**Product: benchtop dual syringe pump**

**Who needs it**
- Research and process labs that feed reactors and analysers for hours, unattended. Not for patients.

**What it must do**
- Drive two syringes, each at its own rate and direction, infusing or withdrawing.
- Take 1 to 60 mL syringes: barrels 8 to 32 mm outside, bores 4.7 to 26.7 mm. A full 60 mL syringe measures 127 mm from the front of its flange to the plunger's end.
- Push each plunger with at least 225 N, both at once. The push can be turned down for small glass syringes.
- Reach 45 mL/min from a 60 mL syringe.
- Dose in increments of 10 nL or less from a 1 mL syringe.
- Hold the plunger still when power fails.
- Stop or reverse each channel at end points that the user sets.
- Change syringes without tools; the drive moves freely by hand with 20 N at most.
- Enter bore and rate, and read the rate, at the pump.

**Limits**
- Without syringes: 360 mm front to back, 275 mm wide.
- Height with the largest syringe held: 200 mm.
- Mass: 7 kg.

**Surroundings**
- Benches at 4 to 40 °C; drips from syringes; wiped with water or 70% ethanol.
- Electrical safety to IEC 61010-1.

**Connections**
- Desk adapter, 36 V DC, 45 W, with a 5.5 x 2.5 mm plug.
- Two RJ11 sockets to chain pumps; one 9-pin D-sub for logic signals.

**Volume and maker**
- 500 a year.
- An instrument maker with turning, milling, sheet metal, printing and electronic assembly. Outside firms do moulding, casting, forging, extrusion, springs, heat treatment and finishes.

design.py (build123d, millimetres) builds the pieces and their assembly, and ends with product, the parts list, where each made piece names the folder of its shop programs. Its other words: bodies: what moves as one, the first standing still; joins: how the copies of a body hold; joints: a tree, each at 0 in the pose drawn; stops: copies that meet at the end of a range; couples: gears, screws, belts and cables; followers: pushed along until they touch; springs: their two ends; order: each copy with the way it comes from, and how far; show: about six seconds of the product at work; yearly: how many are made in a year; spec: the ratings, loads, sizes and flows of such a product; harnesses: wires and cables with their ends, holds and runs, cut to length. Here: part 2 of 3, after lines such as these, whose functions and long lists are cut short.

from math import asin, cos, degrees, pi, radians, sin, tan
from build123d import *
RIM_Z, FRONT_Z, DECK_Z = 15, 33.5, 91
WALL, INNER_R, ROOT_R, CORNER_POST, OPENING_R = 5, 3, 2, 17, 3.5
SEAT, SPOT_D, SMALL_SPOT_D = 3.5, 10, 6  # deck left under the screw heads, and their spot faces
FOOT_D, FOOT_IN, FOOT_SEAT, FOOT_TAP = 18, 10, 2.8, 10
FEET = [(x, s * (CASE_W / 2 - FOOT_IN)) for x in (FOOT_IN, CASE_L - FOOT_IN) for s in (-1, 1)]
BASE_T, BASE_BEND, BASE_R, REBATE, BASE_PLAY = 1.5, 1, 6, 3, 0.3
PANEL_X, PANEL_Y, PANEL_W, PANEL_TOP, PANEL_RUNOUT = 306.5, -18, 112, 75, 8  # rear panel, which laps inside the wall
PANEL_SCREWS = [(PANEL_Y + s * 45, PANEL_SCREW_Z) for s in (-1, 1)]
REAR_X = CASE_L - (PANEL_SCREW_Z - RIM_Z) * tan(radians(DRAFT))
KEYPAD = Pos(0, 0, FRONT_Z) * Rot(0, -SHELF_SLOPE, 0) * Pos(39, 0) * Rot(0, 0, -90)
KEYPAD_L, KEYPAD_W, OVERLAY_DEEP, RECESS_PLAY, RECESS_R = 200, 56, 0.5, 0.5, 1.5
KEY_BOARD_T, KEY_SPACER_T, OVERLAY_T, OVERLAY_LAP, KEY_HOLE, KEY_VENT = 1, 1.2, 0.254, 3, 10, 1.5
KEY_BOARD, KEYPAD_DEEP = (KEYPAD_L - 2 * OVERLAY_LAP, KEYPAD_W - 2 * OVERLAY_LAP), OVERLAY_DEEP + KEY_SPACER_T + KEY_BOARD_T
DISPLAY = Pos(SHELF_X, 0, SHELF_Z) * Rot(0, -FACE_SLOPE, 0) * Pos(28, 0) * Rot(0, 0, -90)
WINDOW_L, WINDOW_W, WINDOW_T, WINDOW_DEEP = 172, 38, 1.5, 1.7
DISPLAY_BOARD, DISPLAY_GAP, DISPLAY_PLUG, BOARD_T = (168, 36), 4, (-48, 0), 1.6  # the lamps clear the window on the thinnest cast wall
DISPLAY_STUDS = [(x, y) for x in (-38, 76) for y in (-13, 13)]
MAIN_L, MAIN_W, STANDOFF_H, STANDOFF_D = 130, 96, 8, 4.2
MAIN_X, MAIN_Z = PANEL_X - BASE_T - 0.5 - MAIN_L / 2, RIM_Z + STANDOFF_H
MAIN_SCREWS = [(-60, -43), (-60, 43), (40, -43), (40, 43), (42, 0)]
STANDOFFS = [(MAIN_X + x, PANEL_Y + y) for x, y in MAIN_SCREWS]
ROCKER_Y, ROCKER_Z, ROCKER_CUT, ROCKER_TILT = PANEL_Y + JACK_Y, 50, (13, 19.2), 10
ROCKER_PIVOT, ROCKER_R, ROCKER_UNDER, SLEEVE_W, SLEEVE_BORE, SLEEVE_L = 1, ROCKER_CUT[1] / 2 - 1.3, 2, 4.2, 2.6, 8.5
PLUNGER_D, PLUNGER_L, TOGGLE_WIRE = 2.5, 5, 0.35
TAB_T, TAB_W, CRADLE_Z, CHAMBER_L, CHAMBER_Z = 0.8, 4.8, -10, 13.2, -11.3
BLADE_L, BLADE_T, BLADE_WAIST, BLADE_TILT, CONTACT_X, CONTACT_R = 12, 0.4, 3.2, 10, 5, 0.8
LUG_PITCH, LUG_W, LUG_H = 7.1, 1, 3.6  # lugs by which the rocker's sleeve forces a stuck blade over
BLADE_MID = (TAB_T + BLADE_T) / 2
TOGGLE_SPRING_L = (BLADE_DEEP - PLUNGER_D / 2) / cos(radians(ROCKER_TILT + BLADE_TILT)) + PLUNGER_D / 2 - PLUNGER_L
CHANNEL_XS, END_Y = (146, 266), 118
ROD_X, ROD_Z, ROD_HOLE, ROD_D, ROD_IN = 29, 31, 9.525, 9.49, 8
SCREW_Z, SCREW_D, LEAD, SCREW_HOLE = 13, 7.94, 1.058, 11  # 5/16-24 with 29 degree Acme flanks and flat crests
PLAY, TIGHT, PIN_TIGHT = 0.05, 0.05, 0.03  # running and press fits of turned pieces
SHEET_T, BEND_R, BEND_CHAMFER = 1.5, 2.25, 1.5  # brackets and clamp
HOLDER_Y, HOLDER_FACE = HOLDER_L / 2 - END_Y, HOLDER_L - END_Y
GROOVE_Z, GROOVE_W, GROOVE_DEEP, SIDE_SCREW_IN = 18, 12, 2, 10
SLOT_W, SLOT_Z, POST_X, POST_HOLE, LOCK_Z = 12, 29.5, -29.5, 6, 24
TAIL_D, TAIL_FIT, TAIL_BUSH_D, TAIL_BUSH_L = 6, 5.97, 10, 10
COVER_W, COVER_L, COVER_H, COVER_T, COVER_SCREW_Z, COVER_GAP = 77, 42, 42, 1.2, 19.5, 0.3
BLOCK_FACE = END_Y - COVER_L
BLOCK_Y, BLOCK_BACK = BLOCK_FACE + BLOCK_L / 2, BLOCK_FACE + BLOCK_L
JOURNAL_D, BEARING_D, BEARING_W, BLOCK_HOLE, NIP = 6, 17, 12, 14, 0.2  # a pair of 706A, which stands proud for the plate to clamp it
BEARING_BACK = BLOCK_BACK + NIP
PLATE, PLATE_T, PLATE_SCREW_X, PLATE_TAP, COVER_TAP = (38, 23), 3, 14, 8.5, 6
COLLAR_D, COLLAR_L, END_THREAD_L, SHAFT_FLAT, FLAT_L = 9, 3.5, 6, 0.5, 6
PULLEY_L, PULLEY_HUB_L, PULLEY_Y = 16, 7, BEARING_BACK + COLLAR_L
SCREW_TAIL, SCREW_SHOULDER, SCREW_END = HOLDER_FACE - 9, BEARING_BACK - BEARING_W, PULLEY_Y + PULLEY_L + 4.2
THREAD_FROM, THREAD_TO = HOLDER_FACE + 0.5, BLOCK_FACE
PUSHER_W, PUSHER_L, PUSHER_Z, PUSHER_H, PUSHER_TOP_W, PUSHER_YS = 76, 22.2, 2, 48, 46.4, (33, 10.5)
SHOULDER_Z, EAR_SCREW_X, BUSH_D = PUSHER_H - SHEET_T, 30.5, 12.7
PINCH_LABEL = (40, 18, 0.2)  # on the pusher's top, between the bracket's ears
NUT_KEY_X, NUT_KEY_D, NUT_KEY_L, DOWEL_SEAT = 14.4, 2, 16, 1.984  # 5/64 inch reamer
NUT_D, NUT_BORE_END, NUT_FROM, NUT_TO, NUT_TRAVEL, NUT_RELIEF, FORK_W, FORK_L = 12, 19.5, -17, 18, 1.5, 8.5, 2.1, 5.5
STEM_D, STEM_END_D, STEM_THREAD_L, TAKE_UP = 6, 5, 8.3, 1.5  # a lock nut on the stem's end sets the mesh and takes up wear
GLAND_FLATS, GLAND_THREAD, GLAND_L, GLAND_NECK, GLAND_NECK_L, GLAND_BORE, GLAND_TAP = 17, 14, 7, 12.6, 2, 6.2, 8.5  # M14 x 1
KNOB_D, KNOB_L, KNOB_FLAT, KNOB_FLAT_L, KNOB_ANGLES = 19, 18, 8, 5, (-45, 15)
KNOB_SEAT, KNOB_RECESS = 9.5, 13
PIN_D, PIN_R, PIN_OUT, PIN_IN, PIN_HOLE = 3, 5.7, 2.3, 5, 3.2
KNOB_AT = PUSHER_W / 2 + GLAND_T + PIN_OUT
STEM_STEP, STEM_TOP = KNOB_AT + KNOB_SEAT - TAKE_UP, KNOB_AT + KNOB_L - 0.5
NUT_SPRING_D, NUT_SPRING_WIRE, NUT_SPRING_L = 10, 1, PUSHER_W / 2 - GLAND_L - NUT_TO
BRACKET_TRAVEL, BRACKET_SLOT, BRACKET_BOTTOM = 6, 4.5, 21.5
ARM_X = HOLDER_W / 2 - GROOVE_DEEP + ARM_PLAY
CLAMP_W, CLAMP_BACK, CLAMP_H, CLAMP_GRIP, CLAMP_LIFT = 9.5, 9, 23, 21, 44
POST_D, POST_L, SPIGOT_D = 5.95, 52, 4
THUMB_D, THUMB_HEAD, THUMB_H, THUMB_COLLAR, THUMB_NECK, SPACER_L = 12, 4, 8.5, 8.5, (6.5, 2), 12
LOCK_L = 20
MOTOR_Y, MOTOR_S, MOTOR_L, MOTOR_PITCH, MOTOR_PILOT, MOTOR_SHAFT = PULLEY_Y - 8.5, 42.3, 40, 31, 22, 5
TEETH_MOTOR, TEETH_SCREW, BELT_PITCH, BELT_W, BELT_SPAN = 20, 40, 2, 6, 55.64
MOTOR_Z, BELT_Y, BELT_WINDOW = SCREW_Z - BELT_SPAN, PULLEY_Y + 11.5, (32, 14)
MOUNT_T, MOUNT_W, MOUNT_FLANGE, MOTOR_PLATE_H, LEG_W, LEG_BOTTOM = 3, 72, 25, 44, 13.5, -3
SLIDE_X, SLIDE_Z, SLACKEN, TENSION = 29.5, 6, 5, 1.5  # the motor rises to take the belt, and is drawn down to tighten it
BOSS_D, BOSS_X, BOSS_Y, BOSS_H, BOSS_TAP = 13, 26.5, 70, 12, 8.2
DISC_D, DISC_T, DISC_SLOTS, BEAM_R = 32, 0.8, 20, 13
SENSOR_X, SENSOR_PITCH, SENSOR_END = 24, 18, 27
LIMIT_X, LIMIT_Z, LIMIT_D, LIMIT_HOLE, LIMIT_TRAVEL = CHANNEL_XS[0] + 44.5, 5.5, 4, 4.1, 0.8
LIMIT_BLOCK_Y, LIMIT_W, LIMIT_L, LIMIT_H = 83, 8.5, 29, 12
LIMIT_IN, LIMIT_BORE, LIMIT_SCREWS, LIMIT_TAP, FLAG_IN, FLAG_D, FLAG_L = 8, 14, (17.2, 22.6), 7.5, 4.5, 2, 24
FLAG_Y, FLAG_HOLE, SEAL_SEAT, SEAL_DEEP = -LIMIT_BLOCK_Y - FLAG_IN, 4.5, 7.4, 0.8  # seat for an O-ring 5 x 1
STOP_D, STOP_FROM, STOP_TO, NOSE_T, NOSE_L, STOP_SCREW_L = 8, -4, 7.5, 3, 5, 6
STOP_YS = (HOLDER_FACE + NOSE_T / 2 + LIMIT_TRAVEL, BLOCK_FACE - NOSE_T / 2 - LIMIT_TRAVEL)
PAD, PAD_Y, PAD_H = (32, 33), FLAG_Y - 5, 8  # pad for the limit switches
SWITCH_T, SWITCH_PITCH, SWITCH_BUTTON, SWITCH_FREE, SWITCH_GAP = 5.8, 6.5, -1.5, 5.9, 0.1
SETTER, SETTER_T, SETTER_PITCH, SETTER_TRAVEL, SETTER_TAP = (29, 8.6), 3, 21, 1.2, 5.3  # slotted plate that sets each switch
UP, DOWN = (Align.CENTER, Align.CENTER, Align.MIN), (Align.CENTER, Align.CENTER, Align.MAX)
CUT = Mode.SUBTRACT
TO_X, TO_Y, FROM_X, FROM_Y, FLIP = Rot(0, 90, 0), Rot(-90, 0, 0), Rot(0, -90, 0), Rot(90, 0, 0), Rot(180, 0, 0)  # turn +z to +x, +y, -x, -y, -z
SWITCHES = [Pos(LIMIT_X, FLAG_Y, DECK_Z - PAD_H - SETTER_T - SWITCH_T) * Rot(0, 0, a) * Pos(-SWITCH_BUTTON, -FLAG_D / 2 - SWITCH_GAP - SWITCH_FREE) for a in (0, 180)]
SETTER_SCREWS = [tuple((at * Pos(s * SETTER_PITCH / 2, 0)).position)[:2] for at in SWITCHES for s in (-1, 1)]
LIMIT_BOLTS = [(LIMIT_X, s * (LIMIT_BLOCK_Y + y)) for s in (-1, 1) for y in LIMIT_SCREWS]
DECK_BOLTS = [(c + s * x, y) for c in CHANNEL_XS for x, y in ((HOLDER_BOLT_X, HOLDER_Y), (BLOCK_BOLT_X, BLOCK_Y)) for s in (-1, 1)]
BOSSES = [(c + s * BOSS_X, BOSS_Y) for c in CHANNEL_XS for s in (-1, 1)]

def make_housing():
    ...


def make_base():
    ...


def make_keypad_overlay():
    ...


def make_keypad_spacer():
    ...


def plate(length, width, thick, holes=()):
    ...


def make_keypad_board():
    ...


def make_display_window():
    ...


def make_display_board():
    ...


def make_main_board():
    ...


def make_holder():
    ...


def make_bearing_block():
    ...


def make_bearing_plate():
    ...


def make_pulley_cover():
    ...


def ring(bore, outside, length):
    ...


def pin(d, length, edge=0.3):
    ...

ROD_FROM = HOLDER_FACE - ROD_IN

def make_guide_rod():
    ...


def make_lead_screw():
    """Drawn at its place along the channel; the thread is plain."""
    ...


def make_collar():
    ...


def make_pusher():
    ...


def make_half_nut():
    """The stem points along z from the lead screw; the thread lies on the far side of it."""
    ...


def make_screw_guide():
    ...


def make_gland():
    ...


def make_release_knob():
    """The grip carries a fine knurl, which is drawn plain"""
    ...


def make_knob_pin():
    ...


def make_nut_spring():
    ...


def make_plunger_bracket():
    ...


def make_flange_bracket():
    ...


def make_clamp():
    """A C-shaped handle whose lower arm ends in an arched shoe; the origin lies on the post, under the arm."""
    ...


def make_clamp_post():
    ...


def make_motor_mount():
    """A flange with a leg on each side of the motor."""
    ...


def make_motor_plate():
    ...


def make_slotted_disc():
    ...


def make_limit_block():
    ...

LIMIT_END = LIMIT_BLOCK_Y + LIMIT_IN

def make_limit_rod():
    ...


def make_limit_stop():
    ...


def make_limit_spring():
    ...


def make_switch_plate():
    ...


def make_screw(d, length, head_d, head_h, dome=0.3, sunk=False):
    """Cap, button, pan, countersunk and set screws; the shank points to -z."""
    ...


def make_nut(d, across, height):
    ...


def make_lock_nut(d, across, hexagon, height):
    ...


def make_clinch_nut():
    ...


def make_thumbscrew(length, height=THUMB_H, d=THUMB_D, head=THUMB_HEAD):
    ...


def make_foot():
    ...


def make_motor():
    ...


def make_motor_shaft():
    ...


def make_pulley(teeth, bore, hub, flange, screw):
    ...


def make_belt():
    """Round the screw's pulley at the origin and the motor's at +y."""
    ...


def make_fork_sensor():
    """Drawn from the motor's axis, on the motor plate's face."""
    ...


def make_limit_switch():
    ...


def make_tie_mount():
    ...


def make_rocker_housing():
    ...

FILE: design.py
def make_rocker():
    r = ROCKER_R
    with BuildPart() as rocker:
        with BuildSketch(Plane.XZ):
            Circle(r)
            Polygon((0, 1.3), (r, 2.8), (r, -ROCKER_UNDER), (-r, -ROCKER_UNDER), (-r, 2.8), align=None, mode=Mode.INTERSECT)
        extrude(amount=ROCKER_CUT[0] / 2 - 1, both=True)
        Cylinder(0.6, ROCKER_CUT[0] - 0.9, rotation=(90, 0, 0))
        Box(SLEEVE_W, TAB_W, SLEEVE_L, align=DOWN)
        Cylinder(SLEEVE_BORE / 2, SLEEVE_L, align=DOWN, mode=CUT)
    return rocker.part


def make_rocker_plunger():
    with BuildPart() as plunger:
        Cylinder(PLUNGER_D / 2, PLUNGER_L - PLUNGER_D / 2, align=UP)
        with Locations((0, 0, PLUNGER_L - PLUNGER_D / 2)):
            Sphere(PLUNGER_D / 2)
    return plunger.part


def make_rocker_spring():
    return ring(PLUNGER_D - 2 * TOGGLE_WIRE, PLUNGER_D, TOGGLE_SPRING_L)


def make_contact_blade():
    """The origin lies on the axis of the cradle's round edge."""
    with BuildPart() as blade:
        with BuildSketch(Plane.XY.offset(TAB_T / 2)):
            Rectangle(BLADE_L, TAB_W)
            with GridLocations(0, TAB_W, 1, 2):  # notches for the cradle's ears
                Rectangle(TAB_T + 0.4, TAB_W - BLADE_WAIST, mode=CUT)
        extrude(amount=BLADE_T)
        with Locations((0, 0, TAB_T / 2)), GridLocations(LUG_PITCH, TAB_W - BLADE_T, 2, 2):
            Box(LUG_W, BLADE_T, LUG_H, align=UP)
        with Locations((CONTACT_X, 0, BLADE_MID)):
            Sphere(CONTACT_R)
    return blade.part


# Places
CHANNELS = [Pos(x, 0, DECK_Z) for x in CHANNEL_XS]
PUSHERS = [c * Pos(0, y) for c, y in zip(CHANNELS, PUSHER_YS)]
TURNS = (0, 180)  # the second channel's pusher, clamp and motor face the other way
NUTS = [p * Rot(0, 0, a) * Pos(0, 0, SCREW_Z) * FROM_X for p, a in zip(PUSHERS, TURNS)]
KNOBS = [n * Pos(0, 0, KNOB_AT) * Rot(0, 0, a) for n, a in zip(NUTS, KNOB_ANGLES)]
SCREWS = [c * Pos(0, 0, SCREW_Z) * TO_Y for c in CHANNELS]
MOTORS = [c * Pos(0, MOTOR_Y, MOTOR_Z) * TO_Y * Rot(0, 0, a) for c, a in zip(CHANNELS, TURNS)]
CLAMPS = [c * Pos(POST_X, HOLDER_Y, SLOT_Z) * Rot(0, 0, a) for c, a in zip(CHANNELS, TURNS)]
EAR_SCREWS = [p * Pos(s * EAR_SCREW_X, 0, PUSHER_H) for p in PUSHERS for s in (-1, 1)]
SIDE_SCREWS = [c * Pos(0, HOLDER_FACE - SIDE_SCREW_IN, GROOVE_Z) * turn * Pos(0, 0, ARM_X + SHEET_T) for c in CHANNELS for turn in (FROM_X, TO_X)]
LOCK_SCREWS = [c * Pos(POST_X, HOLDER_Y - POST_D / 2 - LOCK_L, LOCK_Z) * FROM_Y for c in CHANNELS]
STOPS = [Pos(LIMIT_X, y, DECK_Z + LIMIT_Z) * TO_X for y in STOP_YS]
LIMIT_ENDS = [Pos(LIMIT_X, 0, DECK_Z) * Rot(0, 0, a) * Pos(0, LIMIT_BLOCK_Y) for a in (180, 0)]
MAIN = Pos(MAIN_X, PANEL_Y, MAIN_Z)
ROCKER = Pos(PANEL_X, ROCKER_Y, ROCKER_Z) * TO_X * Rot(0, 0, 180)
PIVOT = ROCKER * Pos(0, 0, ROCKER_PIVOT) * Rot(0, -ROCKER_TILT, 0)  # switched off
PLUNGER = PIVOT * FLIP * Pos(0, 0, TOGGLE_SPRING_L)
BLADE = ROCKER * Pos(0, 0, CRADLE_Z) * Rot(0, BLADE_TILT, 0)
MOUNTS = [c * Pos(0, MOTOR_Y, MOTOR_Z) for c in CHANNELS]
SLIDE_SCREWS = [m * Pos(s * SLIDE_X, -MOUNT_T, SLIDE_Z) * FROM_Y for m in MOUNTS for s in (-1, 1)]
TIE_MOUNT = Pos(LIMIT_X + 28, PAD_Y + 15, DECK_Z - WALL) * FLIP
PULLEY_AT = Pos(0, 0, PULLEY_Y - MOTOR_Y)

if __name__ == "__main__":
    holder, block, retainer, cover, rod = make_holder(), make_bearing_block(), make_bearing_plate(), make_pulley_cover(), make_guide_rod()
    lead_screw, collar, pusher, half_nut, gland = make_lead_screw(), make_collar(), make_pusher(), make_half_nut(), make_gland()
    knob, knob_pin, nut_spring, clamp, post = make_release_knob(), make_knob_pin(), make_nut_spring(), make_clamp(), make_clamp_post()
    plunger_bracket, flange_bracket, mount, disc = make_plunger_bracket(), make_flange_bracket(), make_motor_mount(), make_slotted_disc()
    limit_block, stop, limit_spring, switch = make_limit_block(), make_limit_stop(), make_limit_spring(), make_limit_switch()
    motor_plate, motor, shaft, belt, sensor, foot = make_motor_plate(), make_motor(), make_motor_shaft(), make_belt(), make_fork_sensor(), make_foot()
    screw_pulley, motor_pulley = make_pulley(TEETH_SCREW, JOURNAL_D, 18, 28, 4), make_pulley(TEETH_MOTOR, MOTOR_SHAFT, 16, 16, 3)
    ear_screw, side_screw, lock_screw = make_thumbscrew(6), make_thumbscrew(8), make_thumbscrew(LOCK_L, THUMB_HEAD)
    stop_screw, pan, button = make_thumbscrew(STOP_SCREW_L, 6, STOP_D, 5), make_screw(3, 6, 5.6, 2.4, 1.2), make_screw(3, 6, 5.7, 1.65, 1.3)
    set_screw, guide, setter, washer = make_screw(4, 4, 0, 0), make_screw_guide(), make_switch_plate(), ring(3.2, 7, 0.5)

    assembly = Compound(children=[
        make_housing(),  # Housing-1
        Pos(0, 0, RIM_Z) * make_base(),  # Base-1
        *[Pos(x, y, RIM_Z) * foot for x, y in FEET],  # Foot
        *[Pos(x, y, RIM_Z - FOOT_SEAT) * FLIP * make_screw(4, 12, 8, 3.1, 1.5) for x, y in FEET],  # Foot screw
        KEYPAD * Pos(0, 0, -KEYPAD_DEEP) * make_keypad_board(),  # Keypad board-1
        KEYPAD * Pos(0, 0, KEY_BOARD_T - KEYPAD_DEEP) * make_keypad_spacer(),  # Keypad spacer-1
        KEYPAD * Pos(0, 0, -OVERLAY_DEEP) * make_keypad_overlay(),  # Keypad overlay-1
        DISPLAY * Pos(0, 0, -WINDOW_DEEP) * make_display_window(),  # Display window-1
        DISPLAY * Pos(0, 0, -WALL - DISPLAY_GAP - BOARD_T) * make_display_board(),  # Display board-1
        *[DISPLAY * Pos(x, y, -WINDOW_DEEP) * FLIP * pin(3, 15) for x, y in DISPLAY_STUDS],  # Display stud
        *[DISPLAY * Pos(x, y, -WALL - DISPLAY_GAP) * ring(3.2, 6, DISPLAY_GAP) for x, y in DISPLAY_STUDS],  # Display spacer
        *[DISPLAY * Pos(x, y, -WALL - DISPLAY_GAP - BOARD_T) * FLIP * make_lock_nut(3, 5.5, 2.4, 4) for x, y in DISPLAY_STUDS],  # Display nut
        MAIN * make_main_board(),  # Main board-1
        *[Pos(x, y, RIM_Z) * ring(3, STANDOFF_D, STANDOFF_H) for x, y in STANDOFFS],  # Standoff
        *[MAIN * Pos(x, y, BOARD_T) * pan for x, y in MAIN_SCREWS],  # Board screw
        *[Pos(PANEL_X - BASE_T, y, z) * FROM_X * make_clinch_nut() for y, z in PANEL_SCREWS],  # Panel nut
        *[Pos(REAR_X - 0.14, y, z) * TO_X * make_screw(3, 8, 6.72, 0, sunk=True) for y, z in PANEL_SCREWS],  # Panel screw
        ROCKER * make_rocker_housing(),  # Power switch-1
        PIVOT * make_rocker(),  # Power rocker-1
        PIVOT * FLIP * make_rocker_spring(),  # Rocker spring-1
        PLUNGER * make_rocker_plunger(),  # Rocker plunger-1
        BLADE * make_contact_blade(),  # Contact blade-1
        *[c * Pos(0, HOLDER_Y) * holder for c in CHANNELS],  # Holder
        *[c * Pos(0, BLOCK_Y) * block for c in CHANNELS],  # Bearing block
        *[Pos(x, y, DECK_Z - SEAT) * FLIP * make_screw(5, 16, 8.5, 5) for x, y in DECK_BOLTS],  # Deck screw
        *[c * Pos(0, BLOCK_FACE) * cover for c in CHANNELS],  # Pulley cover
        *[c * Pos(0, BLOCK_Y, COVER_SCREW_Z) * turn * Pos(0, 0, COVER_W / 2) * button for c in CHANNELS for turn in (FROM_X, TO_X)],  # Cover screw
        *[c * Pos(s * ROD_X, ROD_FROM, ROD_Z) * TO_Y * rod for c in CHANNELS for s in (-1, 1)],  # Guide rod
        *[c * Pos(s * ROD_X, BLOCK_Y, ROD_Z + ROD_D / 2 + 4) * set_screw for c in CHANNELS for s in (-1, 1)],  # Rod screw
        *[s * lead_screw for s in SCREWS],  # Lead screw
        *[s * Pos(0, 0, HOLDER_FACE - TAIL_BUSH_L) * ring(TAIL_D, TAIL_BUSH_D, TAIL_BUSH_L) for s in SCREWS],  # Tail bush
        *[s * Pos(0, 0, SCREW_SHOULDER) * ring(JOURNAL_D, 10.2, BEARING_W) for s in SCREWS],  # Bearing inner ring
        *[s * Pos(0, 0, SCREW_SHOULDER) * ring(10.3, BEARING_D, BEARING_W) for s in SCREWS],  # Bearing outer ring
        *[s * Pos(0, 0, BEARING_BACK) * retainer for s in SCREWS],  # Bearing plate
        *[s * Pos(x, 0, BEARING_BACK + PLATE_T) * make_screw(3, 10, 5.7, 1.65, 1.3) for s in SCREWS for x in (-PLATE_SCREW_X, PLATE_SCREW_X)],  # Plate screw
        *[s * Pos(0, 0, BEARING_BACK) * collar for s in SCREWS],  # Collar
        *[s * Pos(0, 0, PULLEY_Y) * screw_pulley for s in SCREWS],  # Screw pulley
        *[s * Pos(JOURNAL_D / 2 - SHAFT_FLAT + 4, 0, PULLEY_Y + PULLEY_HUB_L / 2) * TO_X * set_screw for s in SCREWS],  # Screw pulley grub
        *[s * Pos(0, 0, PULLEY_Y + PULLEY_L) * make_nut(JOURNAL_D, 10, 3) for s in SCREWS],  # End nut
        *[s * Pos(0, 0, BELT_Y) * belt for s in SCREWS],  # Belt
        *[p * Rot(0, 0, a) * pusher for p, a in zip(PUSHERS, TURNS)],  # Pusher
        *[p * Pos(s * ROD_X, -PUSHER_L / 2, ROD_Z) * TO_Y * ring(ROD_HOLE, BUSH_D, PUSHER_L) for p in PUSHERS for s in (-1, 1)],  # Pusher bush
        *[p * Pos(0, PUSHER_L / 2, SCREW_Z) * TO_Y * guide for p in PUSHERS],  # Screw guide
        *[p * Pos(0, 0, PUSHER_H) * plate(*PINCH_LABEL) for p in PUSHERS],  # Pinch label
        *[n * half_nut for n in NUTS],  # Half nut
        *[n * Pos(0, PUSHER_L / 2, -NUT_KEY_X) * FROM_Y * pin(NUT_KEY_D, NUT_KEY_L, 0.2) for n in NUTS],  # Nut key
        *[n * Pos(0, 0, NUT_TO) * nut_spring for n in NUTS],  # Nut spring
        *[n * Pos(0, 0, PUSHER_W / 2) * gland for n in NUTS],  # Gland
        *[k * knob for k in KNOBS],  # Release knob
        *[k * Pos(PIN_R, 0, -PIN_OUT) * knob_pin for k in KNOBS],  # Knob pin
        *[k * Pos(0, 0, KNOB_SEAT) * ring(5.3, 10, 1) for k in KNOBS],  # Knob washer
        *[k * Pos(0, 0, KNOB_SEAT + 1) * make_lock_nut(STEM_END_D, 8, 4.7, 6.2) for k in KNOBS],  # Mesh nut
        *[p * Pos(0, -PUSHER_L / 2) * plunger_bracket for p in PUSHERS],  # Plunger bracket
        *[at * ear_screw for at in EAR_SCREWS],  # Plunger thumbscrew
        *[c * Pos(0, HOLDER_FACE) * flange_bracket for c in CHANNELS],  # Flange bracket
        *[at * side_screw for at in SIDE_SCREWS[::2]],  # Flange thumbscrew
        SIDE_SCREWS[3] * make_thumbscrew(8, THUMB_HEAD),  # Low thumbscrew-1
        SIDE_SCREWS[1] * ring(4.3, 8, SPACER_L),  # Thumbscrew spacer-1
        SIDE_SCREWS[1] * Pos(0, 0, SPACER_L) * make_thumbscrew(8 + SPACER_L),  # Long thumbscrew-1
        *[at * clamp for at in CLAMPS],  # Clamp
        *[at * post for at in CLAMPS],  # Clamp post
        *[at * lock_screw for at in LOCK_SCREWS],  # Clamp thumbscrew
        *[m * mount for m in MOUNTS],  # Motor mount
        *[Pos(x, y, DECK_Z - BOSS_H - MOUNT_T) * FLIP * make_screw(4, 10, 7, 4) for x, y in BOSSES],  # Mount screw
        *[m * Pos(0, MOUNT_T) * FROM_Y * motor_plate for m in MOUNTS],  # Motor plate
        *[at * ring(4.3, 9, 0.8) for at in SLIDE_SCREWS],  # Tension washer
        *[at * Pos(0, 0, 0.8) * make_screw(4, 8, 7, 4) for at in SLIDE_SCREWS],  # Tension screw
        *[m * motor for m in MOTORS],  # Motor
        *[m * shaft for m in MOTORS],  # Motor shaft
        *[m * at * Pos(0, 0, MOUNT_T) * make_screw(3, 6, 5.5, 3) for m in MOTORS for at in GridLocations(MOTOR_PITCH, MOTOR_PITCH, 2, 2)],  # Motor screw
        *[m * PULLEY_AT * motor_pulley for m in MOTORS],  # Motor pulley
        *[m * PULLEY_AT * Pos(MOTOR_SHAFT / 2 - SHAFT_FLAT + 5, 0, PULLEY_HUB_L / 2) * TO_X * make_screw(3, 5, 0, 0) for m in MOTORS],  # Motor pulley grub
        *[m * PULLEY_AT * Pos(0, 0, -DISC_T) * disc for m in MOTORS],  # Slotted disc
        *[m * Pos(0, 0, MOUNT_T) * sensor for m in MOTORS],  # Fork sensor
        *[m * Pos(SENSOR_X, s * SENSOR_PITCH / 2, MOUNT_T + 2) * make_screw(3, 4, 5.6, 2.4, 1.2) for m in MOTORS for s in (-1, 1)],  # Sensor screw
        *[at * limit_block for at in LIMIT_ENDS],  # Limit block
        *[at * Pos(0, LIMIT_IN, LIMIT_Z) * TO_Y * limit_spring for at in LIMIT_ENDS],  # Limit spring
        *[Pos(x, y, DECK_Z - SEAT) * FLIP * make_screw(2.5, 10, 4.5, 2.5) for x, y in LIMIT_BOLTS],  # Limit block screw
        Pos(LIMIT_X, -LIMIT_END, DECK_Z + LIMIT_Z) * TO_Y * make_limit_rod(),  # Limit rod-1
        Pos(LIMIT_X, FLAG_Y, DECK_Z + LIMIT_Z + 1.5 - FLAG_L) * pin(FLAG_D, FLAG_L, 0.2),  # Limit flag-1
        Pos(LIMIT_X, FLAG_Y, DECK_Z - SEAL_DEEP / 2) * Torus(3, 0.5),  # Flag seal-1
        *[at * stop for at in STOPS],  # Limit stop
        *[at * Pos(0, 0, LIMIT_D / 2 + STOP_SCREW_L) * stop_screw for at in STOPS],  # Stop thumbscrew
        *[at * switch for at in SWITCHES],  # Limit switch
        *[at * Pos(SWITCH_BUTTON, SWITCH_FREE, SWITCH_T / 2) * FROM_Y * pin(1.6, 2.4) for at in SWITCHES],  # Switch button
        *[at * Pos(s * SWITCH_PITCH / 2, 0) * FLIP * make_screw(2, 8, 3.8, 2) for at in SWITCHES for s in (-1, 1)],  # Switch screw
        *[at * Pos(0, 0, SWITCH_T) * setter for at in SWITCHES],  # Switch plate
        *[Pos(x, y, DECK_Z - PAD_H - SETTER_T) * FLIP * washer for x, y in SETTER_SCREWS],  # Setting washer
        *[Pos(x, y, DECK_Z - PAD_H - SETTER_T - 0.5) * FLIP * make_screw(3, 8, 5.5, 3) for x, y in SETTER_SCREWS],  # Setting screw
        TIE_MOUNT * make_tie_mount(),  # Tie mount-1
    ])


def made(name, material, finish, **more):
    return {name: {"folder": name.lower().replace(" ", "_"), "material": material, "finish": finish, **more}}


def unit(name, bought, material, finish, grams, **more):
    return {name: {"bought": bought, "material": material, "finish": finish, "grams": grams, **more}}


def thread(male, d, pitch, start, end):
    return {"male": male, "d": d, "pitch": pitch, "from": list(start), "to": list(end)}


def thumbscrew(name, length, kind="stainless, black", material="stainless steel 303", finish="black steel", grams=5):
    return unit(name, f"knurled thumb screw M4 x {length}, {kind}", material, finish, grams, threads=[thread(True, 4, 0.7, (0, 0, 0), (0, 0, -length))])


def point(place, x=0, y=0, z=0):
    return list((place * Pos(x, y, z)).position)


def way(place, x=0, y=0, z=1):
    return list((place * Pos(x, y, z)).position - place.position)


def copies(n, *names, each=1):
    """The copies of these pieces that belong to channel n."""
    return [f"{name}-{each * (n - 1) + i + 1}" for name in names for i in range(each)]


def put(direction, travel, *names):
    return {"put": list(names), "from": list(direction), "travel": travel}


ALUMINIUM, STAINLESS, SHEET, HARDENED, BLACK = "aluminium 6061-T6", "stainless steel 303", "stainless steel 304", "stainless steel 420", "black anodised"
MOTOR = "NEMA stepper motor 17, 42 x 40, 0.9 degree, D shaft 5, 1.2 A 0.36 N m"
BEARING = "angular contact ball bearings 706A, preloaded pair, 6 x 17 x 12, 30 degrees, 1 kN axial"
MICROSWITCH = "subminiature microswitch 12.8 x 6.5 x 5.8, 1 A 125 V, solder"
POWER_SWITCH = "snap-in rocker power switch for a 19.2 x 13 opening, 48 V DC 6 A, operating force 3 N, toggle spring free length 8, 1.5 N/mm"
X, Y, Z, NX, NY, NZ = (1, 0, 0), (0, 1, 0), (0, 0, 1), (-1, 0, 0), (0, -1, 0), (0, 0, -1)
PER_MM = 360 / LEAD * TEETH_SCREW / TEETH_MOTOR  # degrees of the motor
STROKES = [[y + PUSHER_L / 2 - BLOCK_FACE + lost, y - PUSHER_L / 2 - HOLDER_FACE - 2 * SHEET_T] for y, lost in zip(PUSHER_YS, (NOSE_T, 0))]
RELEASE = (-180 - KNOB_ANGLES[0], 180 - KNOB_ANGLES[1])  # turn that brings each knob's pin to its hole
SIDE_NAMES = ["Flange thumbscrew-1", "Long thumbscrew-1", "Flange thumbscrew-2", "Low thumbscrew-1"]

pieces = {
    **made("Housing", "aluminium A356", "#e9e2c4 paint"),
    **made("Base", "steel DC01", "zinc steel"),
    **made("Keypad overlay", "PET", "#262626 plastic", flexible=True),
    **made("Keypad spacer", "PET", "white plastic"),
    **made("Keypad board", "FR4", "green"),
    **made("Display window", "PC", "#2a0d0d translucent plastic"),
    **made("Display board", "FR4", "green"),
    **made("Main board", "FR4", "green"),
    **made("Holder", ALUMINIUM, BLACK),
    **made("Bearing block", ALUMINIUM, BLACK),
    **made("Bearing plate", "structural steel S355", "zinc steel"),
    **made("Pulley cover", "aluminium 5052-H32", BLACK),
    **made("Guide rod", STAINLESS, "ground steel"),
    **made("Lead screw", STAINLESS, "stainless steel", threads=[thread(True, SCREW_D, LEAD, (0, 0, THREAD_FROM), (0, 0, THREAD_TO)),
                                                                thread(True, JOURNAL_D, 1, (0, 0, SCREW_END), (0, 0, SCREW_END - END_THREAD_L))]),
    **made("Collar", STAINLESS, "stainless steel"),
    **made("Pusher", ALUMINIUM, BLACK, threads=[thread(False, GLAND_THREAD, 1, (-PUSHER_W / 2, 0, SCREW_Z), (GLAND_TAP - PUSHER_W / 2, 0, SCREW_Z))]),
    **made("Half nut", "phosphor bronze", "bronze", threads=[thread(False, SCREW_D, LEAD, (0, -NUT_D / 2, 0), (0, NUT_D / 2, 0)),
                                                              thread(True, STEM_END_D, 0.8, (0, 0, STEM_TOP), (0, 0, STEM_TOP - STEM_THREAD_L))]),
    **made("Nut spring", SHEET, "stainless steel"),
    **made("Gland", STAINLESS, "stainless steel", threads=[thread(True, GLAND_THREAD, 1, (0, 0, -GLAND_L), (0, 0, -GLAND_NECK_L))]),
    **made("Release knob", ALUMINIUM, BLACK),
    **made("Knob pin", "brass C360", "brass"),
    **made("Plunger bracket", HARDENED, "blackened steel"),
    **made("Flange bracket", HARDENED, "blackened steel"),
    **made("Clamp", HARDENED, "blackened steel"),
    **made("Clamp post", HARDENED, "blackened steel"),
    **made("Motor mount", "steel DC01", "zinc steel"),
    **made("Motor plate", "steel DC01", "zinc steel"),
    **made("Slotted disc", SHEET, "stainless steel"),
    **made("Limit block", ALUMINIUM, BLACK),
    **made("Limit rod", STAINLESS, "stainless steel"),
    **made("Limit spring", SHEET, "stainless steel"),
    **made("Limit stop", "acetal (POM)", "white plastic"),
    **made("Screw guide", "phosphor bronze", "bronze"),
    **made("Switch plate", "aluminium 5052-H32", "aluminium"),
    **{name: {"bought": size} for name, size in {
        "Foot screw": "ISO7045 M4x12", "Display stud": "STUD M3x15", "Display nut": "ISO10511 M3", "Standoff": "STANDOFF M3x8",
        "Board screw": "ISO7045 M3x6", "Panel nut": "CLINCH M3", "Panel screw": "ISO10642 M3x8", "Deck screw": "ISO4762 M5x16", "Rod screw": "ISO4026 M4x4",
        "Plate screw": "ISO7380 M3x10", "Screw pulley grub": "ISO4026 M4x4", "End nut": "ISO4035 M6", "Nut key": "ISO2338 2x16",
        "Knob washer": "ISO7089 M5", "Mesh nut": "ISO7040 M5", "Mount screw": "ISO4762 M4x10", "Tension washer": "ISO7089 M4", "Tension screw": "ISO4762 M4x8",
        "Motor screw": "ISO4762 M3x6", "Motor pulley grub": "ISO4026 M3x5", "Sensor screw": "ISO7045 M3x4",
        "Limit block screw": "ISO4762 M2.5x10", "Limit flag": "ISO2338 2x24", "Switch screw": "ISO4762 M2x8",
        "Setting washer": "ISO7089 M3", "Setting screw": "ISO4762 M3x8"}.items()},
    "Cover screw": {"bought": "ISO7380 M3x6", "finish": "stainless steel"},
    "Flag seal": {"bought": "ORING 5x1", "material": "rubber EPDM"},
    **unit("Bearing inner ring", BEARING, "bearing steel 100Cr6", "ground steel", 4),
    **unit("Bearing outer ring", BEARING, "bearing steel 100Cr6", "ground steel", 9),
    **thumbscrew("Plunger thumbscrew", 6),
    **thumbscrew("Flange thumbscrew", 8),
    **thumbscrew("Low thumbscrew", 8, "low head, stainless, black"),
    **thumbscrew("Long thumbscrew", 8 + SPACER_L),
    **thumbscrew("Clamp thumbscrew", LOCK_L, "low head, stainless, black"),
    **thumbscrew("Stop thumbscrew", STOP_SCREW_L, "nylon", "PA6", "white plastic", 0.4),
    **unit("Thumbscrew spacer", "round spacer M4 x 12, bore 4.3, outside 8, nylon", "PA6", "white plastic", 0.5),
    **unit("Display spacer", f"round spacer M3 x {DISPLAY_GAP}, bore 3.2, outside 6, nylon", "PA6", "white plastic", 0.1),
    **unit("Tie mount", "self-adhesive cable tie mount 12.5 x 12.5, nylon", "PA6", "white plastic", 0.3),
    **unit("Pinch label", "self-adhesive warning label 40 x 18, crushing of hands, laminated polyester", "PET", "#f5c400 plastic", 0.2),
    **unit("Foot", "rubber foot 18 x 15 with steel washer, screw hole M4, 7 kg", "rubber", "black rubber", 3.8),
    # bushes are sold oversize for a press fit, and are drawn at their nominal size
    **unit("Tail bush", "sintered bronze bush 6 x 10 x 10", "sintered bronze", "bronze", 3.3),
    **unit("Pusher bush", "sintered bronze bush 3/8 x 1/2 x 7/8 inch", "sintered bronze", "bronze", 8),
    **unit("Motor", MOTOR, "laminated steel", "black paint", 276,
           threads=[thread(False, 3, 0.5, point(at), point(at, z=-4.5)) for at in GridLocations(MOTOR_PITCH, MOTOR_PITCH, 2, 2)]),
    **unit("Motor shaft", MOTOR, STAINLESS, "ground steel", 6),
    **unit("Motor pulley", "timing pulley GT2, 20 teeth, 6 mm belt, bore 5", ALUMINIUM, "aluminium", 6, threads=[thread(False, 3, 0.5, (2.5, 0, 3.5), (8, 0, 3.5))]),

    **unit("Screw pulley", "timing pulley GT2, 40 teeth, 6 mm belt, bore 6", ALUMINIUM, "aluminium", 15, threads=[thread(False, 4, 0.7, (3, 0, 3.5), (9, 0, 3.5))]),
    **unit("Belt", "timing belt round-tooth 2 mm, 6 wide, endless, 172 long, 86 teeth", "rubber", "black rubber", 1.3, flexible=True),
    **unit("Fork sensor", "slotted optical switch 5 V, gap 3, with ears and three leads", "PC", "black plastic", 3),
    **unit("Limit switch", MICROSWITCH, "PBT", "black plastic", 0.5),
    **unit("Switch button", MICROSWITCH, "PBT", "red plastic", 0.01),
    **unit("Power switch", POWER_SWITCH, "PA6", "black plastic", 2.5),
    **unit("Power rocker", POWER_SWITCH, "PA6", "black plastic", 0.9),
    **unit("Rocker spring", POWER_SWITCH, "spring steel", "steel", 0.05),
    **unit("Rocker plunger", POWER_SWITCH, "PA6", "white plastic", 0.03),
    **unit("Contact blade", POWER_SWITCH, "brass C260", "silver", 0.2),
}
bodies, joints, stops, couples, springs = {"frame": ["Housing-1"]}, [], [], [], []
joins = [["Keypad board-1", "Housing-1", "glue"], ["Keypad spacer-1", "Keypad board-1", "glue"], ["Keypad overlay-1", "Keypad spacer-1", "glue"],
         ["Display window-1", "Housing-1", "glue"], ["Tie mount-1", "Housing-1", "glue"], ["Power switch-1", "Base-1", "snap"], ["Limit flag-1", "Limit rod-1", "press"],
         ["Keypad overlay-1", "Housing-1", "glue"], *[[name, "Housing-1", "press"] for name in copies(1, "Display stud", each=4)],
         *[[name, "Base-1", "press"] for name in copies(1, "Standoff", each=len(MAIN_SCREWS)) + copies(1, "Panel nut", each=2)]]
order = [{"put": ["Housing-1"]}]


def joint(name, kind, on, members, place, axis, **more):
    """A body and the joint that moves it, both of one name."""
    bodies[name] = members
    joints.append({"name": name, "type": kind, "on": on, "moves": name, "at": point(place), "axis": list(axis), **more})


def ends(name, travel, low, high):
    stops.extend({"joint": name, "at": at, "between": pair} for at, pair in zip(travel, (low, high)))


def loosens(name, on, copy, place, length):
    """A thumbscrew, which one turn frees and more turns take out."""
    joint(name, "screw", on, [copy], place, way(place), pitch=0.7, range=[0, round(length / 0.7 * 360)], comes_out=True)
    return {name: 360}


for i, n in enumerate((1, 2)):
    one = lambda *names: copies(n, *names)
    two = lambda *names: copies(n, *names, each=2)
    out, side = way(NUTS[i]), way(MOTORS[i], 1, 0, 0)
    sides = SIDE_NAMES[2 * i:2 * i + 2]
    # the range holds while the nut is engaged; with it released the motor turns without end
    joint(f"motor {n}", "hinge", "frame", one("Motor shaft", "Motor pulley", "Motor pulley grub", "Slotted disc"), MOTORS[i], Y, range=[s * PER_MM for s in STROKES[i]])
    joint(f"screw {n}", "hinge", "frame", one("Lead screw", "Bearing inner ring", "Collar", "Screw pulley", "Screw pulley grub", "End nut"), SCREWS[i], Y)
    joint(f"pusher {n}", "slide", "frame", one("Pusher", "Gland", "Screw guide", "Nut key", "Pinch label") + two("Pusher bush"), PUSHERS[i] * Pos(0, 0, ROD_Z), NY, range=STROKES[i])
    joint(f"nut {n}", "slide", f"pusher {n}", one("Half nut", "Knob washer", "Mesh nut"), NUTS[i], way(NUTS[i], z=-1), range=[0, NUT_TRAVEL], after={f"knob {n}": RELEASE[i]})
    joint(f"knob {n}", "hinge", f"nut {n}", one("Release knob", "Knob pin"), KNOBS[i], out, holds_by=one("Knob pin", "Gland"))
    free = {k: v for j in (0, 1) for k, v in loosens(f"plunger screw {2 * i + j + 1}", f"pusher {n}", two("Plunger thumbscrew")[j], EAR_SCREWS[2 * i + j], 6).items()}
    joint(f"plunger bracket {n}", "slide", f"pusher {n}", one("Plunger bracket"), PUSHERS[i] * Pos(0, 0, PUSHER_H), NY, range=[0, BRACKET_TRAVEL], after=free,
          holds_by=[two("Plunger thumbscrew")[0], *one("Plunger bracket")])
    free = {k: v for j in (0, 1) for k, v in loosens(f"flange screw {2 * i + j + 1}", "frame", sides[j], SIDE_SCREWS[2 * i + j], 8).items()}
    joint(f"flange bracket {n}", "slide", "frame", one("Flange bracket"), CHANNELS[i] * Pos(0, HOLDER_FACE, GROOVE_Z), Y, range=[0, BRACKET_TRAVEL], after=free,
          holds_by=[sides[0], *one("Flange bracket")])
    free = loosens(f"clamp screw {n}", "frame", f"Clamp thumbscrew-{n}", LOCK_SCREWS[i], LOCK_L)
    joint(f"clamp {n}", "turn-slide", "frame", one("Clamp", "Clamp post"), CLAMPS[i], Z, range={"slide": [0, CLAMP_LIFT], "turn": [-180, 180]}, comes_out=True,
          after={**free, f"clamp {n}.slide": CLAMP_LIFT}, holds_by=one("Clamp thumbscrew", "Clamp post"))
    ends(f"pusher {n}", STROKES[i], [("Limit stop-2", "Pusher-2")[i], f"Bearing block-{n}"], one("Plunger bracket", "Flange bracket"))
    ends(f"nut {n}", [0, NUT_TRAVEL], one("Half nut", "Lead screw"), one("Knob pin", "Gland"))
    ends(f"plunger bracket {n}", [0, BRACKET_TRAVEL], one("Plunger bracket", "Pusher"), [*one("Plunger bracket"), two("Plunger thumbscrew")[0]])
    ends(f"flange bracket {n}", [0, BRACKET_TRAVEL], one("Flange bracket", "Holder"), [*one("Flange bracket"), sides[0]])
    # the pusher follows the screw only while the nut is engaged; released, it slides by hand
    couples += [{"follows": f"screw {n}", "drive": f"motor {n}", "ratio": TEETH_MOTOR / TEETH_SCREW, "between": one("Screw pulley", "Motor pulley"), "belt": f"Belt-{n}"},
                {"follows": f"pusher {n}", "drive": f"screw {n}", "ratio": LEAD / 360, "between": one("Half nut", "Lead screw")}]
    springs.append({"copy": f"Nut spring-{n}", "from": [f"nut {n}", point(NUTS[i], z=NUT_TO)], "to": [f"pusher {n}", point(NUTS[i], z=NUT_TO + NUT_SPRING_L)]})
    joins += [[*one("Nut key", "Pusher"), "press"], [*one("Knob pin", "Release knob"), "press"], [*one("Tail bush", "Holder"), "press"],
              *[[bush, f"Pusher-{n}", "press"] for bush in two("Pusher bush")], [*one("Slotted disc", "Motor pulley"), "glue"],
              [*one("Screw guide", "Pusher"), "press"], [*one("Clamp post", "Clamp"), "braze"], [*one("Pinch label", "Pusher"), "glue"],
              [*one("End nut", "Lead screw"), "glue"],  # thread locker
              [*one("Screw pulley grub", "Screw pulley"), "glue"], [*one("Motor pulley grub", "Motor pulley"), "glue"]]  # thread locker
    order += [
        {"group": f"knob {n}", "steps": [{"put": one("Release knob")}, put(way(NUTS[i], z=-1), 10, f"Knob pin-{n}")]},
        {"group": f"pusher {n}", "steps": [
            {"put": one("Pusher")}, put(NY, 25, *two("Pusher bush")), put(Y, 6, f"Screw guide-{n}"), put(way(NUTS[i], 0, 1, 0), 20, f"Nut key-{n}"),
            put(out, 60, f"Half nut-{n}"), put(out, 45, f"Nut spring-{n}"), put(out, 30, f"Gland-{n}"),
            put(out, 25, f"@knob {n}"), put(out, 10, f"Knob washer-{n}"), put(out, 15, f"Mesh nut-{n}"),  # set for no backlash once the pusher is on its screw
            put(Z, 30, f"Plunger bracket-{n}"), put(Z, 10, *two("Plunger thumbscrew")), put(Z, 10, f"Pinch label-{n}")]},
        {"group": f"holder {n}", "steps": [
            {"put": one("Holder")}, put(Y, 15, f"Tail bush-{n}"), put(Y, 30, f"Flange bracket-{n}"), put(NX, 12, sides[0]),
            *([put(X, 5, "Thumbscrew spacer-1")] if n == 1 else []), put(X, 25, sides[1])]},
        {"group": f"channel {n}", "steps": [
            {"put": one("Bearing block")}, put(Y, 15, *one("Bearing inner ring", "Bearing outer ring")), put(Y, 5, f"Bearing plate-{n}"), put(Y, 10, *two("Plate screw")),
            put(NY, 45, f"Lead screw-{n}"), put(Y, 30, f"Collar-{n}"), put(Y, 25, f"Screw pulley-{n}"), put(Y, 10, f"End nut-{n}"), put(X, 20, f"Screw pulley grub-{n}"),
            put(NY, 20, *two("Guide rod")), put(Z, 10, *two("Rod screw")), put(NY, 150, f"@pusher {n}"), put(NY, 15, f"@holder {n}")]},  # the pusher goes on with its nut released
        put(Z, 10, f"@channel {n}"), put(NZ, 90, *copies(n, "Deck screw", each=4)),
        {"group": f"drive {n}", "steps": [
            {"put": one("Motor plate")}, put(NY, 30, *one("Motor", "Motor shaft")), put(Y, 10, *copies(n, "Motor screw", each=4)), put(Y, 25, f"Slotted disc-{n}"),
            put(Y, 20, f"Motor pulley-{n}"), put(side, 15, f"Motor pulley grub-{n}"), put(side, 20, f"Fork sensor-{n}"), put(Y, 12, *two("Sensor screw"))]},
        put(NZ, 70, f"Motor mount-{n}"), put(NZ, 75, *two("Mount screw")), put(NZ, 70, f"@drive {n}"), put(NY, 10, *two("Tension washer")), put(NY, 10, *two("Tension screw")),
        {"put": one("Belt"), "in_place": "threaded"},
        put(Z, 45, f"Pulley cover-{n}"), put(NX, 10, two("Cover screw")[0]), put(X, 10, two("Cover screw")[1]),
        {"group": f"clamp {n}", "steps": [{"put": one("Clamp")}, put(NZ, 5, f"Clamp post-{n}")]},
        put(Z, 65, f"@clamp {n}"), put(NY, 20, f"Clamp thumbscrew-{n}")]

joint("limit rod", "slide", "frame", ["Limit rod-1", "Limit flag-1"], Pos(LIMIT_X, 0, DECK_Z + LIMIT_Z), NY, range=[-LIMIT_TRAVEL, LIMIT_TRAVEL])
ends("limit rod", [-LIMIT_TRAVEL, LIMIT_TRAVEL], ["Limit flag-1", "Limit block-1"], ["Limit flag-1", "Limit block-1"])
followers = []
for i, n in enumerate((1, 2)):
    travel = [-LIMIT_TRAVEL, abs(PUSHER_YS[0] - STOP_YS[i]) - (PUSHER_L + NOSE_T) / 2 + LIMIT_TRAVEL - PLAY]
    joint(f"stop {n}", "slide", "limit rod", [f"Limit stop-{n}"], STOPS[i], (Y, NY)[i], range=travel, after={f"stop screw {n}": 360}, holds_by=[f"Stop thumbscrew-{n}", "Limit rod-1"])
    loosens(f"stop screw {n}", f"stop {n}", f"Stop thumbscrew-{n}", STOPS[i], STOP_SCREW_L)
    ends(f"stop {n}", travel, [f"Limit stop-{n}", ("Holder-1", "Bearing block-1")[i]], ["Limit flag-1", "Limit block-1"])
    joint(f"switch {n}", "slide", "frame", [f"Switch button-{n}"], SWITCHES[i] * Pos(SWITCH_BUTTON, SWITCH_FREE, SWITCH_T / 2), way(SWITCHES[i], 0, -1, 0), range=[0, LIMIT_TRAVEL - SWITCH_GAP])
    followers += [{"joint": "limit rod", "between": [f"Limit stop-{n}", "Pusher-1"], "pushed": True},
                  {"joint": f"switch {n}", "between": [f"Switch button-{n}", "Limit flag-1"], "toward": -1}]
    springs.append({"copy": f"Limit spring-{n}", "from": ["limit rod", point(LIMIT_ENDS[i], 0, LIMIT_IN, LIMIT_Z)], "to": ["frame", point(LIMIT_ENDS[i], 0, LIMIT_BORE, LIMIT_Z)]})
TOGGLE = ["Rocker plunger-1", "Contact blade-1"]
joint("power", "hinge", "frame", ["Power rocker-1"], PIVOT, way(ROCKER, 0, 1, 0), range=[0, 2 * ROCKER_TILT], holds_by=TOGGLE)
joint("rocker plunger", "slide", "power", ["Rocker plunger-1"], PLUNGER, way(PIVOT), range=[0, 1])
joint("contact blade", "hinge", "frame", ["Contact blade-1"], BLADE, way(ROCKER, 0, -1, 0), range=[0, 2 * BLADE_TILT])
ends("power", [0, 2 * ROCKER_TILT], *2 * [["Power rocker-1", "Power switch-1"]])
ends("contact blade", [0, 2 * BLADE_TILT], *2 * [["Contact blade-1", "Power switch-1"]])
followers += [{"joint": "contact blade", "between": ["Contact blade-1", "Power rocker-1"], "pushed": True}, {"joint": "rocker plunger", "between": TOGGLE, "toward": -1}]
springs.append({"copy": "Rocker spring-1", "from": ["power", point(PIVOT)], "to": ["rocker plunger", point(PLUNGER)]})

order[1:1] = [
    put(way(DISPLAY), 18, *copies(1, "Display stud", each=4)), put(way(DISPLAY, z=-1), 10, *copies(1, "Display spacer", each=4)),
    put(way(DISPLAY, z=-1), 12, "Display board-1"), put(way(DISPLAY, z=-1), 8, *copies(1, "Display nut", each=4)), put(way(DISPLAY), 5, "Display window-1"),
    *[put(way(KEYPAD), 12, f"Keypad {layer}-1") for layer in ("board", "spacer", "overlay")],
    {"group": "limit", "steps": [
        {"put": ["Limit rod-1"]}, put(NY, 20, "Limit stop-1"), put(Y, 20, "Limit stop-2"), put(X, 10, "Stop thumbscrew-1", "Stop thumbscrew-2"),
        put(NY, 5, "Limit spring-1"), put(Y, 5, "Limit spring-2"), put(NY, 16, "Limit block-1"), put(Y, 16, "Limit block-2"), put(NZ, 10, "Limit flag-1")]},
    put(Z, 5, "Flag seal-1"), put(Z, 60, "@limit"), put(NZ, 85, *copies(1, "Limit block screw", each=4)),
    *[{"group": f"switch {n}", "steps": [{"put": [f"Switch plate-{n}"]}, put(NZ, 5, *copies(n, "Limit switch", "Switch button")), put(NZ, 10, *copies(n, "Switch screw", each=2))]}
      for n in (1, 2)],
    put(NZ, 75, "@switch 1"), put(NZ, 75, "@switch 2"), put(NZ, 75, *copies(1, "Setting washer", each=4)), put(NZ, 75, *copies(1, "Setting screw", each=4)),
    put(NZ, 75, "Tie mount-1")]
order += [
    {"group": "base", "steps": [
        {"put": ["Base-1"]}, put(NZ, 10, *copies(1, "Standoff", each=len(MAIN_SCREWS))), put(NX, 5, *copies(1, "Panel nut", each=2)),
        {"put": ["Main board-1"], "path": [[-8, 0, 0], [0, 0, 60]]},
        put(Z, 10, *copies(1, "Board screw", each=len(MAIN_SCREWS))), put(X, 25, "Power switch-1", "Power rocker-1", "Rocker spring-1", *TOGGLE)]},
    put(NZ, 65, "@base"), put(X, 10, *copies(1, "Panel screw", each=2)), put(NZ, 5, *copies(1, "Foot", each=4)), put(NZ, 20, *copies(1, "Foot screw", each=4))]


def wires(nets, start, end, gauge, colours, amps, first=1):
    """Wires that join two ends pin for pin."""
    return [[net, f"{start}.{first + i}", f"{end}.{i + 1}", f"{gauge} {colour}", amps] for i, (net, colour) in enumerate(zip(nets.split(), colours))]


def harness(name, after, ref, end, run, wire_list, **holds):
    """A lead from the controller's socket to one unit."""
    return {"name": name, "after": after, "ends": {"main": {"board": "Main board-1", "ref": ref, "keyed": "label"}, "unit": end}, "holds": holds,
            "runs": [{"via": ["main", *run, "unit"], "cover": "ties"}], "wires": wire_list}


COLOURS = ["red", "black", "green", "blue", "yellow", "white", "orange", "violet", "grey", "brown"]
KEY_LINES, DISPLAY_LINES = "ROW0 ROW1 ROW2 COL0 COL1 COL2 COL3 COL4 COL5 COL6", "+5V GND MOSI SCK LOAD"
harnesses = [  # long enough to fold the base open about its edge at the motors
    harness("Keypad", "Keypad overlay-1", "J3", {"board": "Keypad board-1", "ref": "J1"}, [260, [170, -60, 62], [135, -85, 45], [112, -50, 25], [85, -31, 21]],
            wires(KEY_LINES, "main", "unit", "AWG28", COLOURS, 0.01)),
    harness("Display", "Display window-1", "J4", {"board": "Display board-1", "ref": "J1"}, [205, [125, -20, 55]], wires(DISPLAY_LINES, "main", "unit", "AWG26", COLOURS, 0.15)),
    harness("Power", "Power switch-1", "J2", {"on": "Power switch-1", "by": "spade 4.8", "at": point(ROCKER, 3.5, 0, -20), "out": NX, "row": Z, "pitch": 7}, [45],
            wires("VF VSW", "main", "unit", "AWG20", ["red", "orange"], 1.25)),
    {"name": "Limit switches", "after": "Tie mount-1", "holds": {"tie": {"tie": "Tie mount-1", "at": point(TIE_MOUNT, z=4.8), "along": NY}},
     "ends": {"main": {"board": "Main board-1", "ref": "J5"},
              **{f"s{n}": {"on": f"Limit switch-{n}", "by": "solder", "at": point(at, 0, -5, SWITCH_T / 2), "out": way(at, 0, -1, 0), "row": X, "pitch": 10.16}
                 for n, at in enumerate(SWITCHES, 1)}},
     "runs": [{"via": ["main", 275, [150, -45, 55], [215, -10, 68], "tie"], "cover": "ties"}, ["tie", 50, "s1"], ["tie", 42, "s2"]],
     "wires": wires("LIMIT1 GND", "main", "s1", "AWG26", ["yellow", "black"], 0.01) + wires("LIMIT2 GND", "main", "s2", "AWG26", ["white", "black"], 0.01, 3)}]
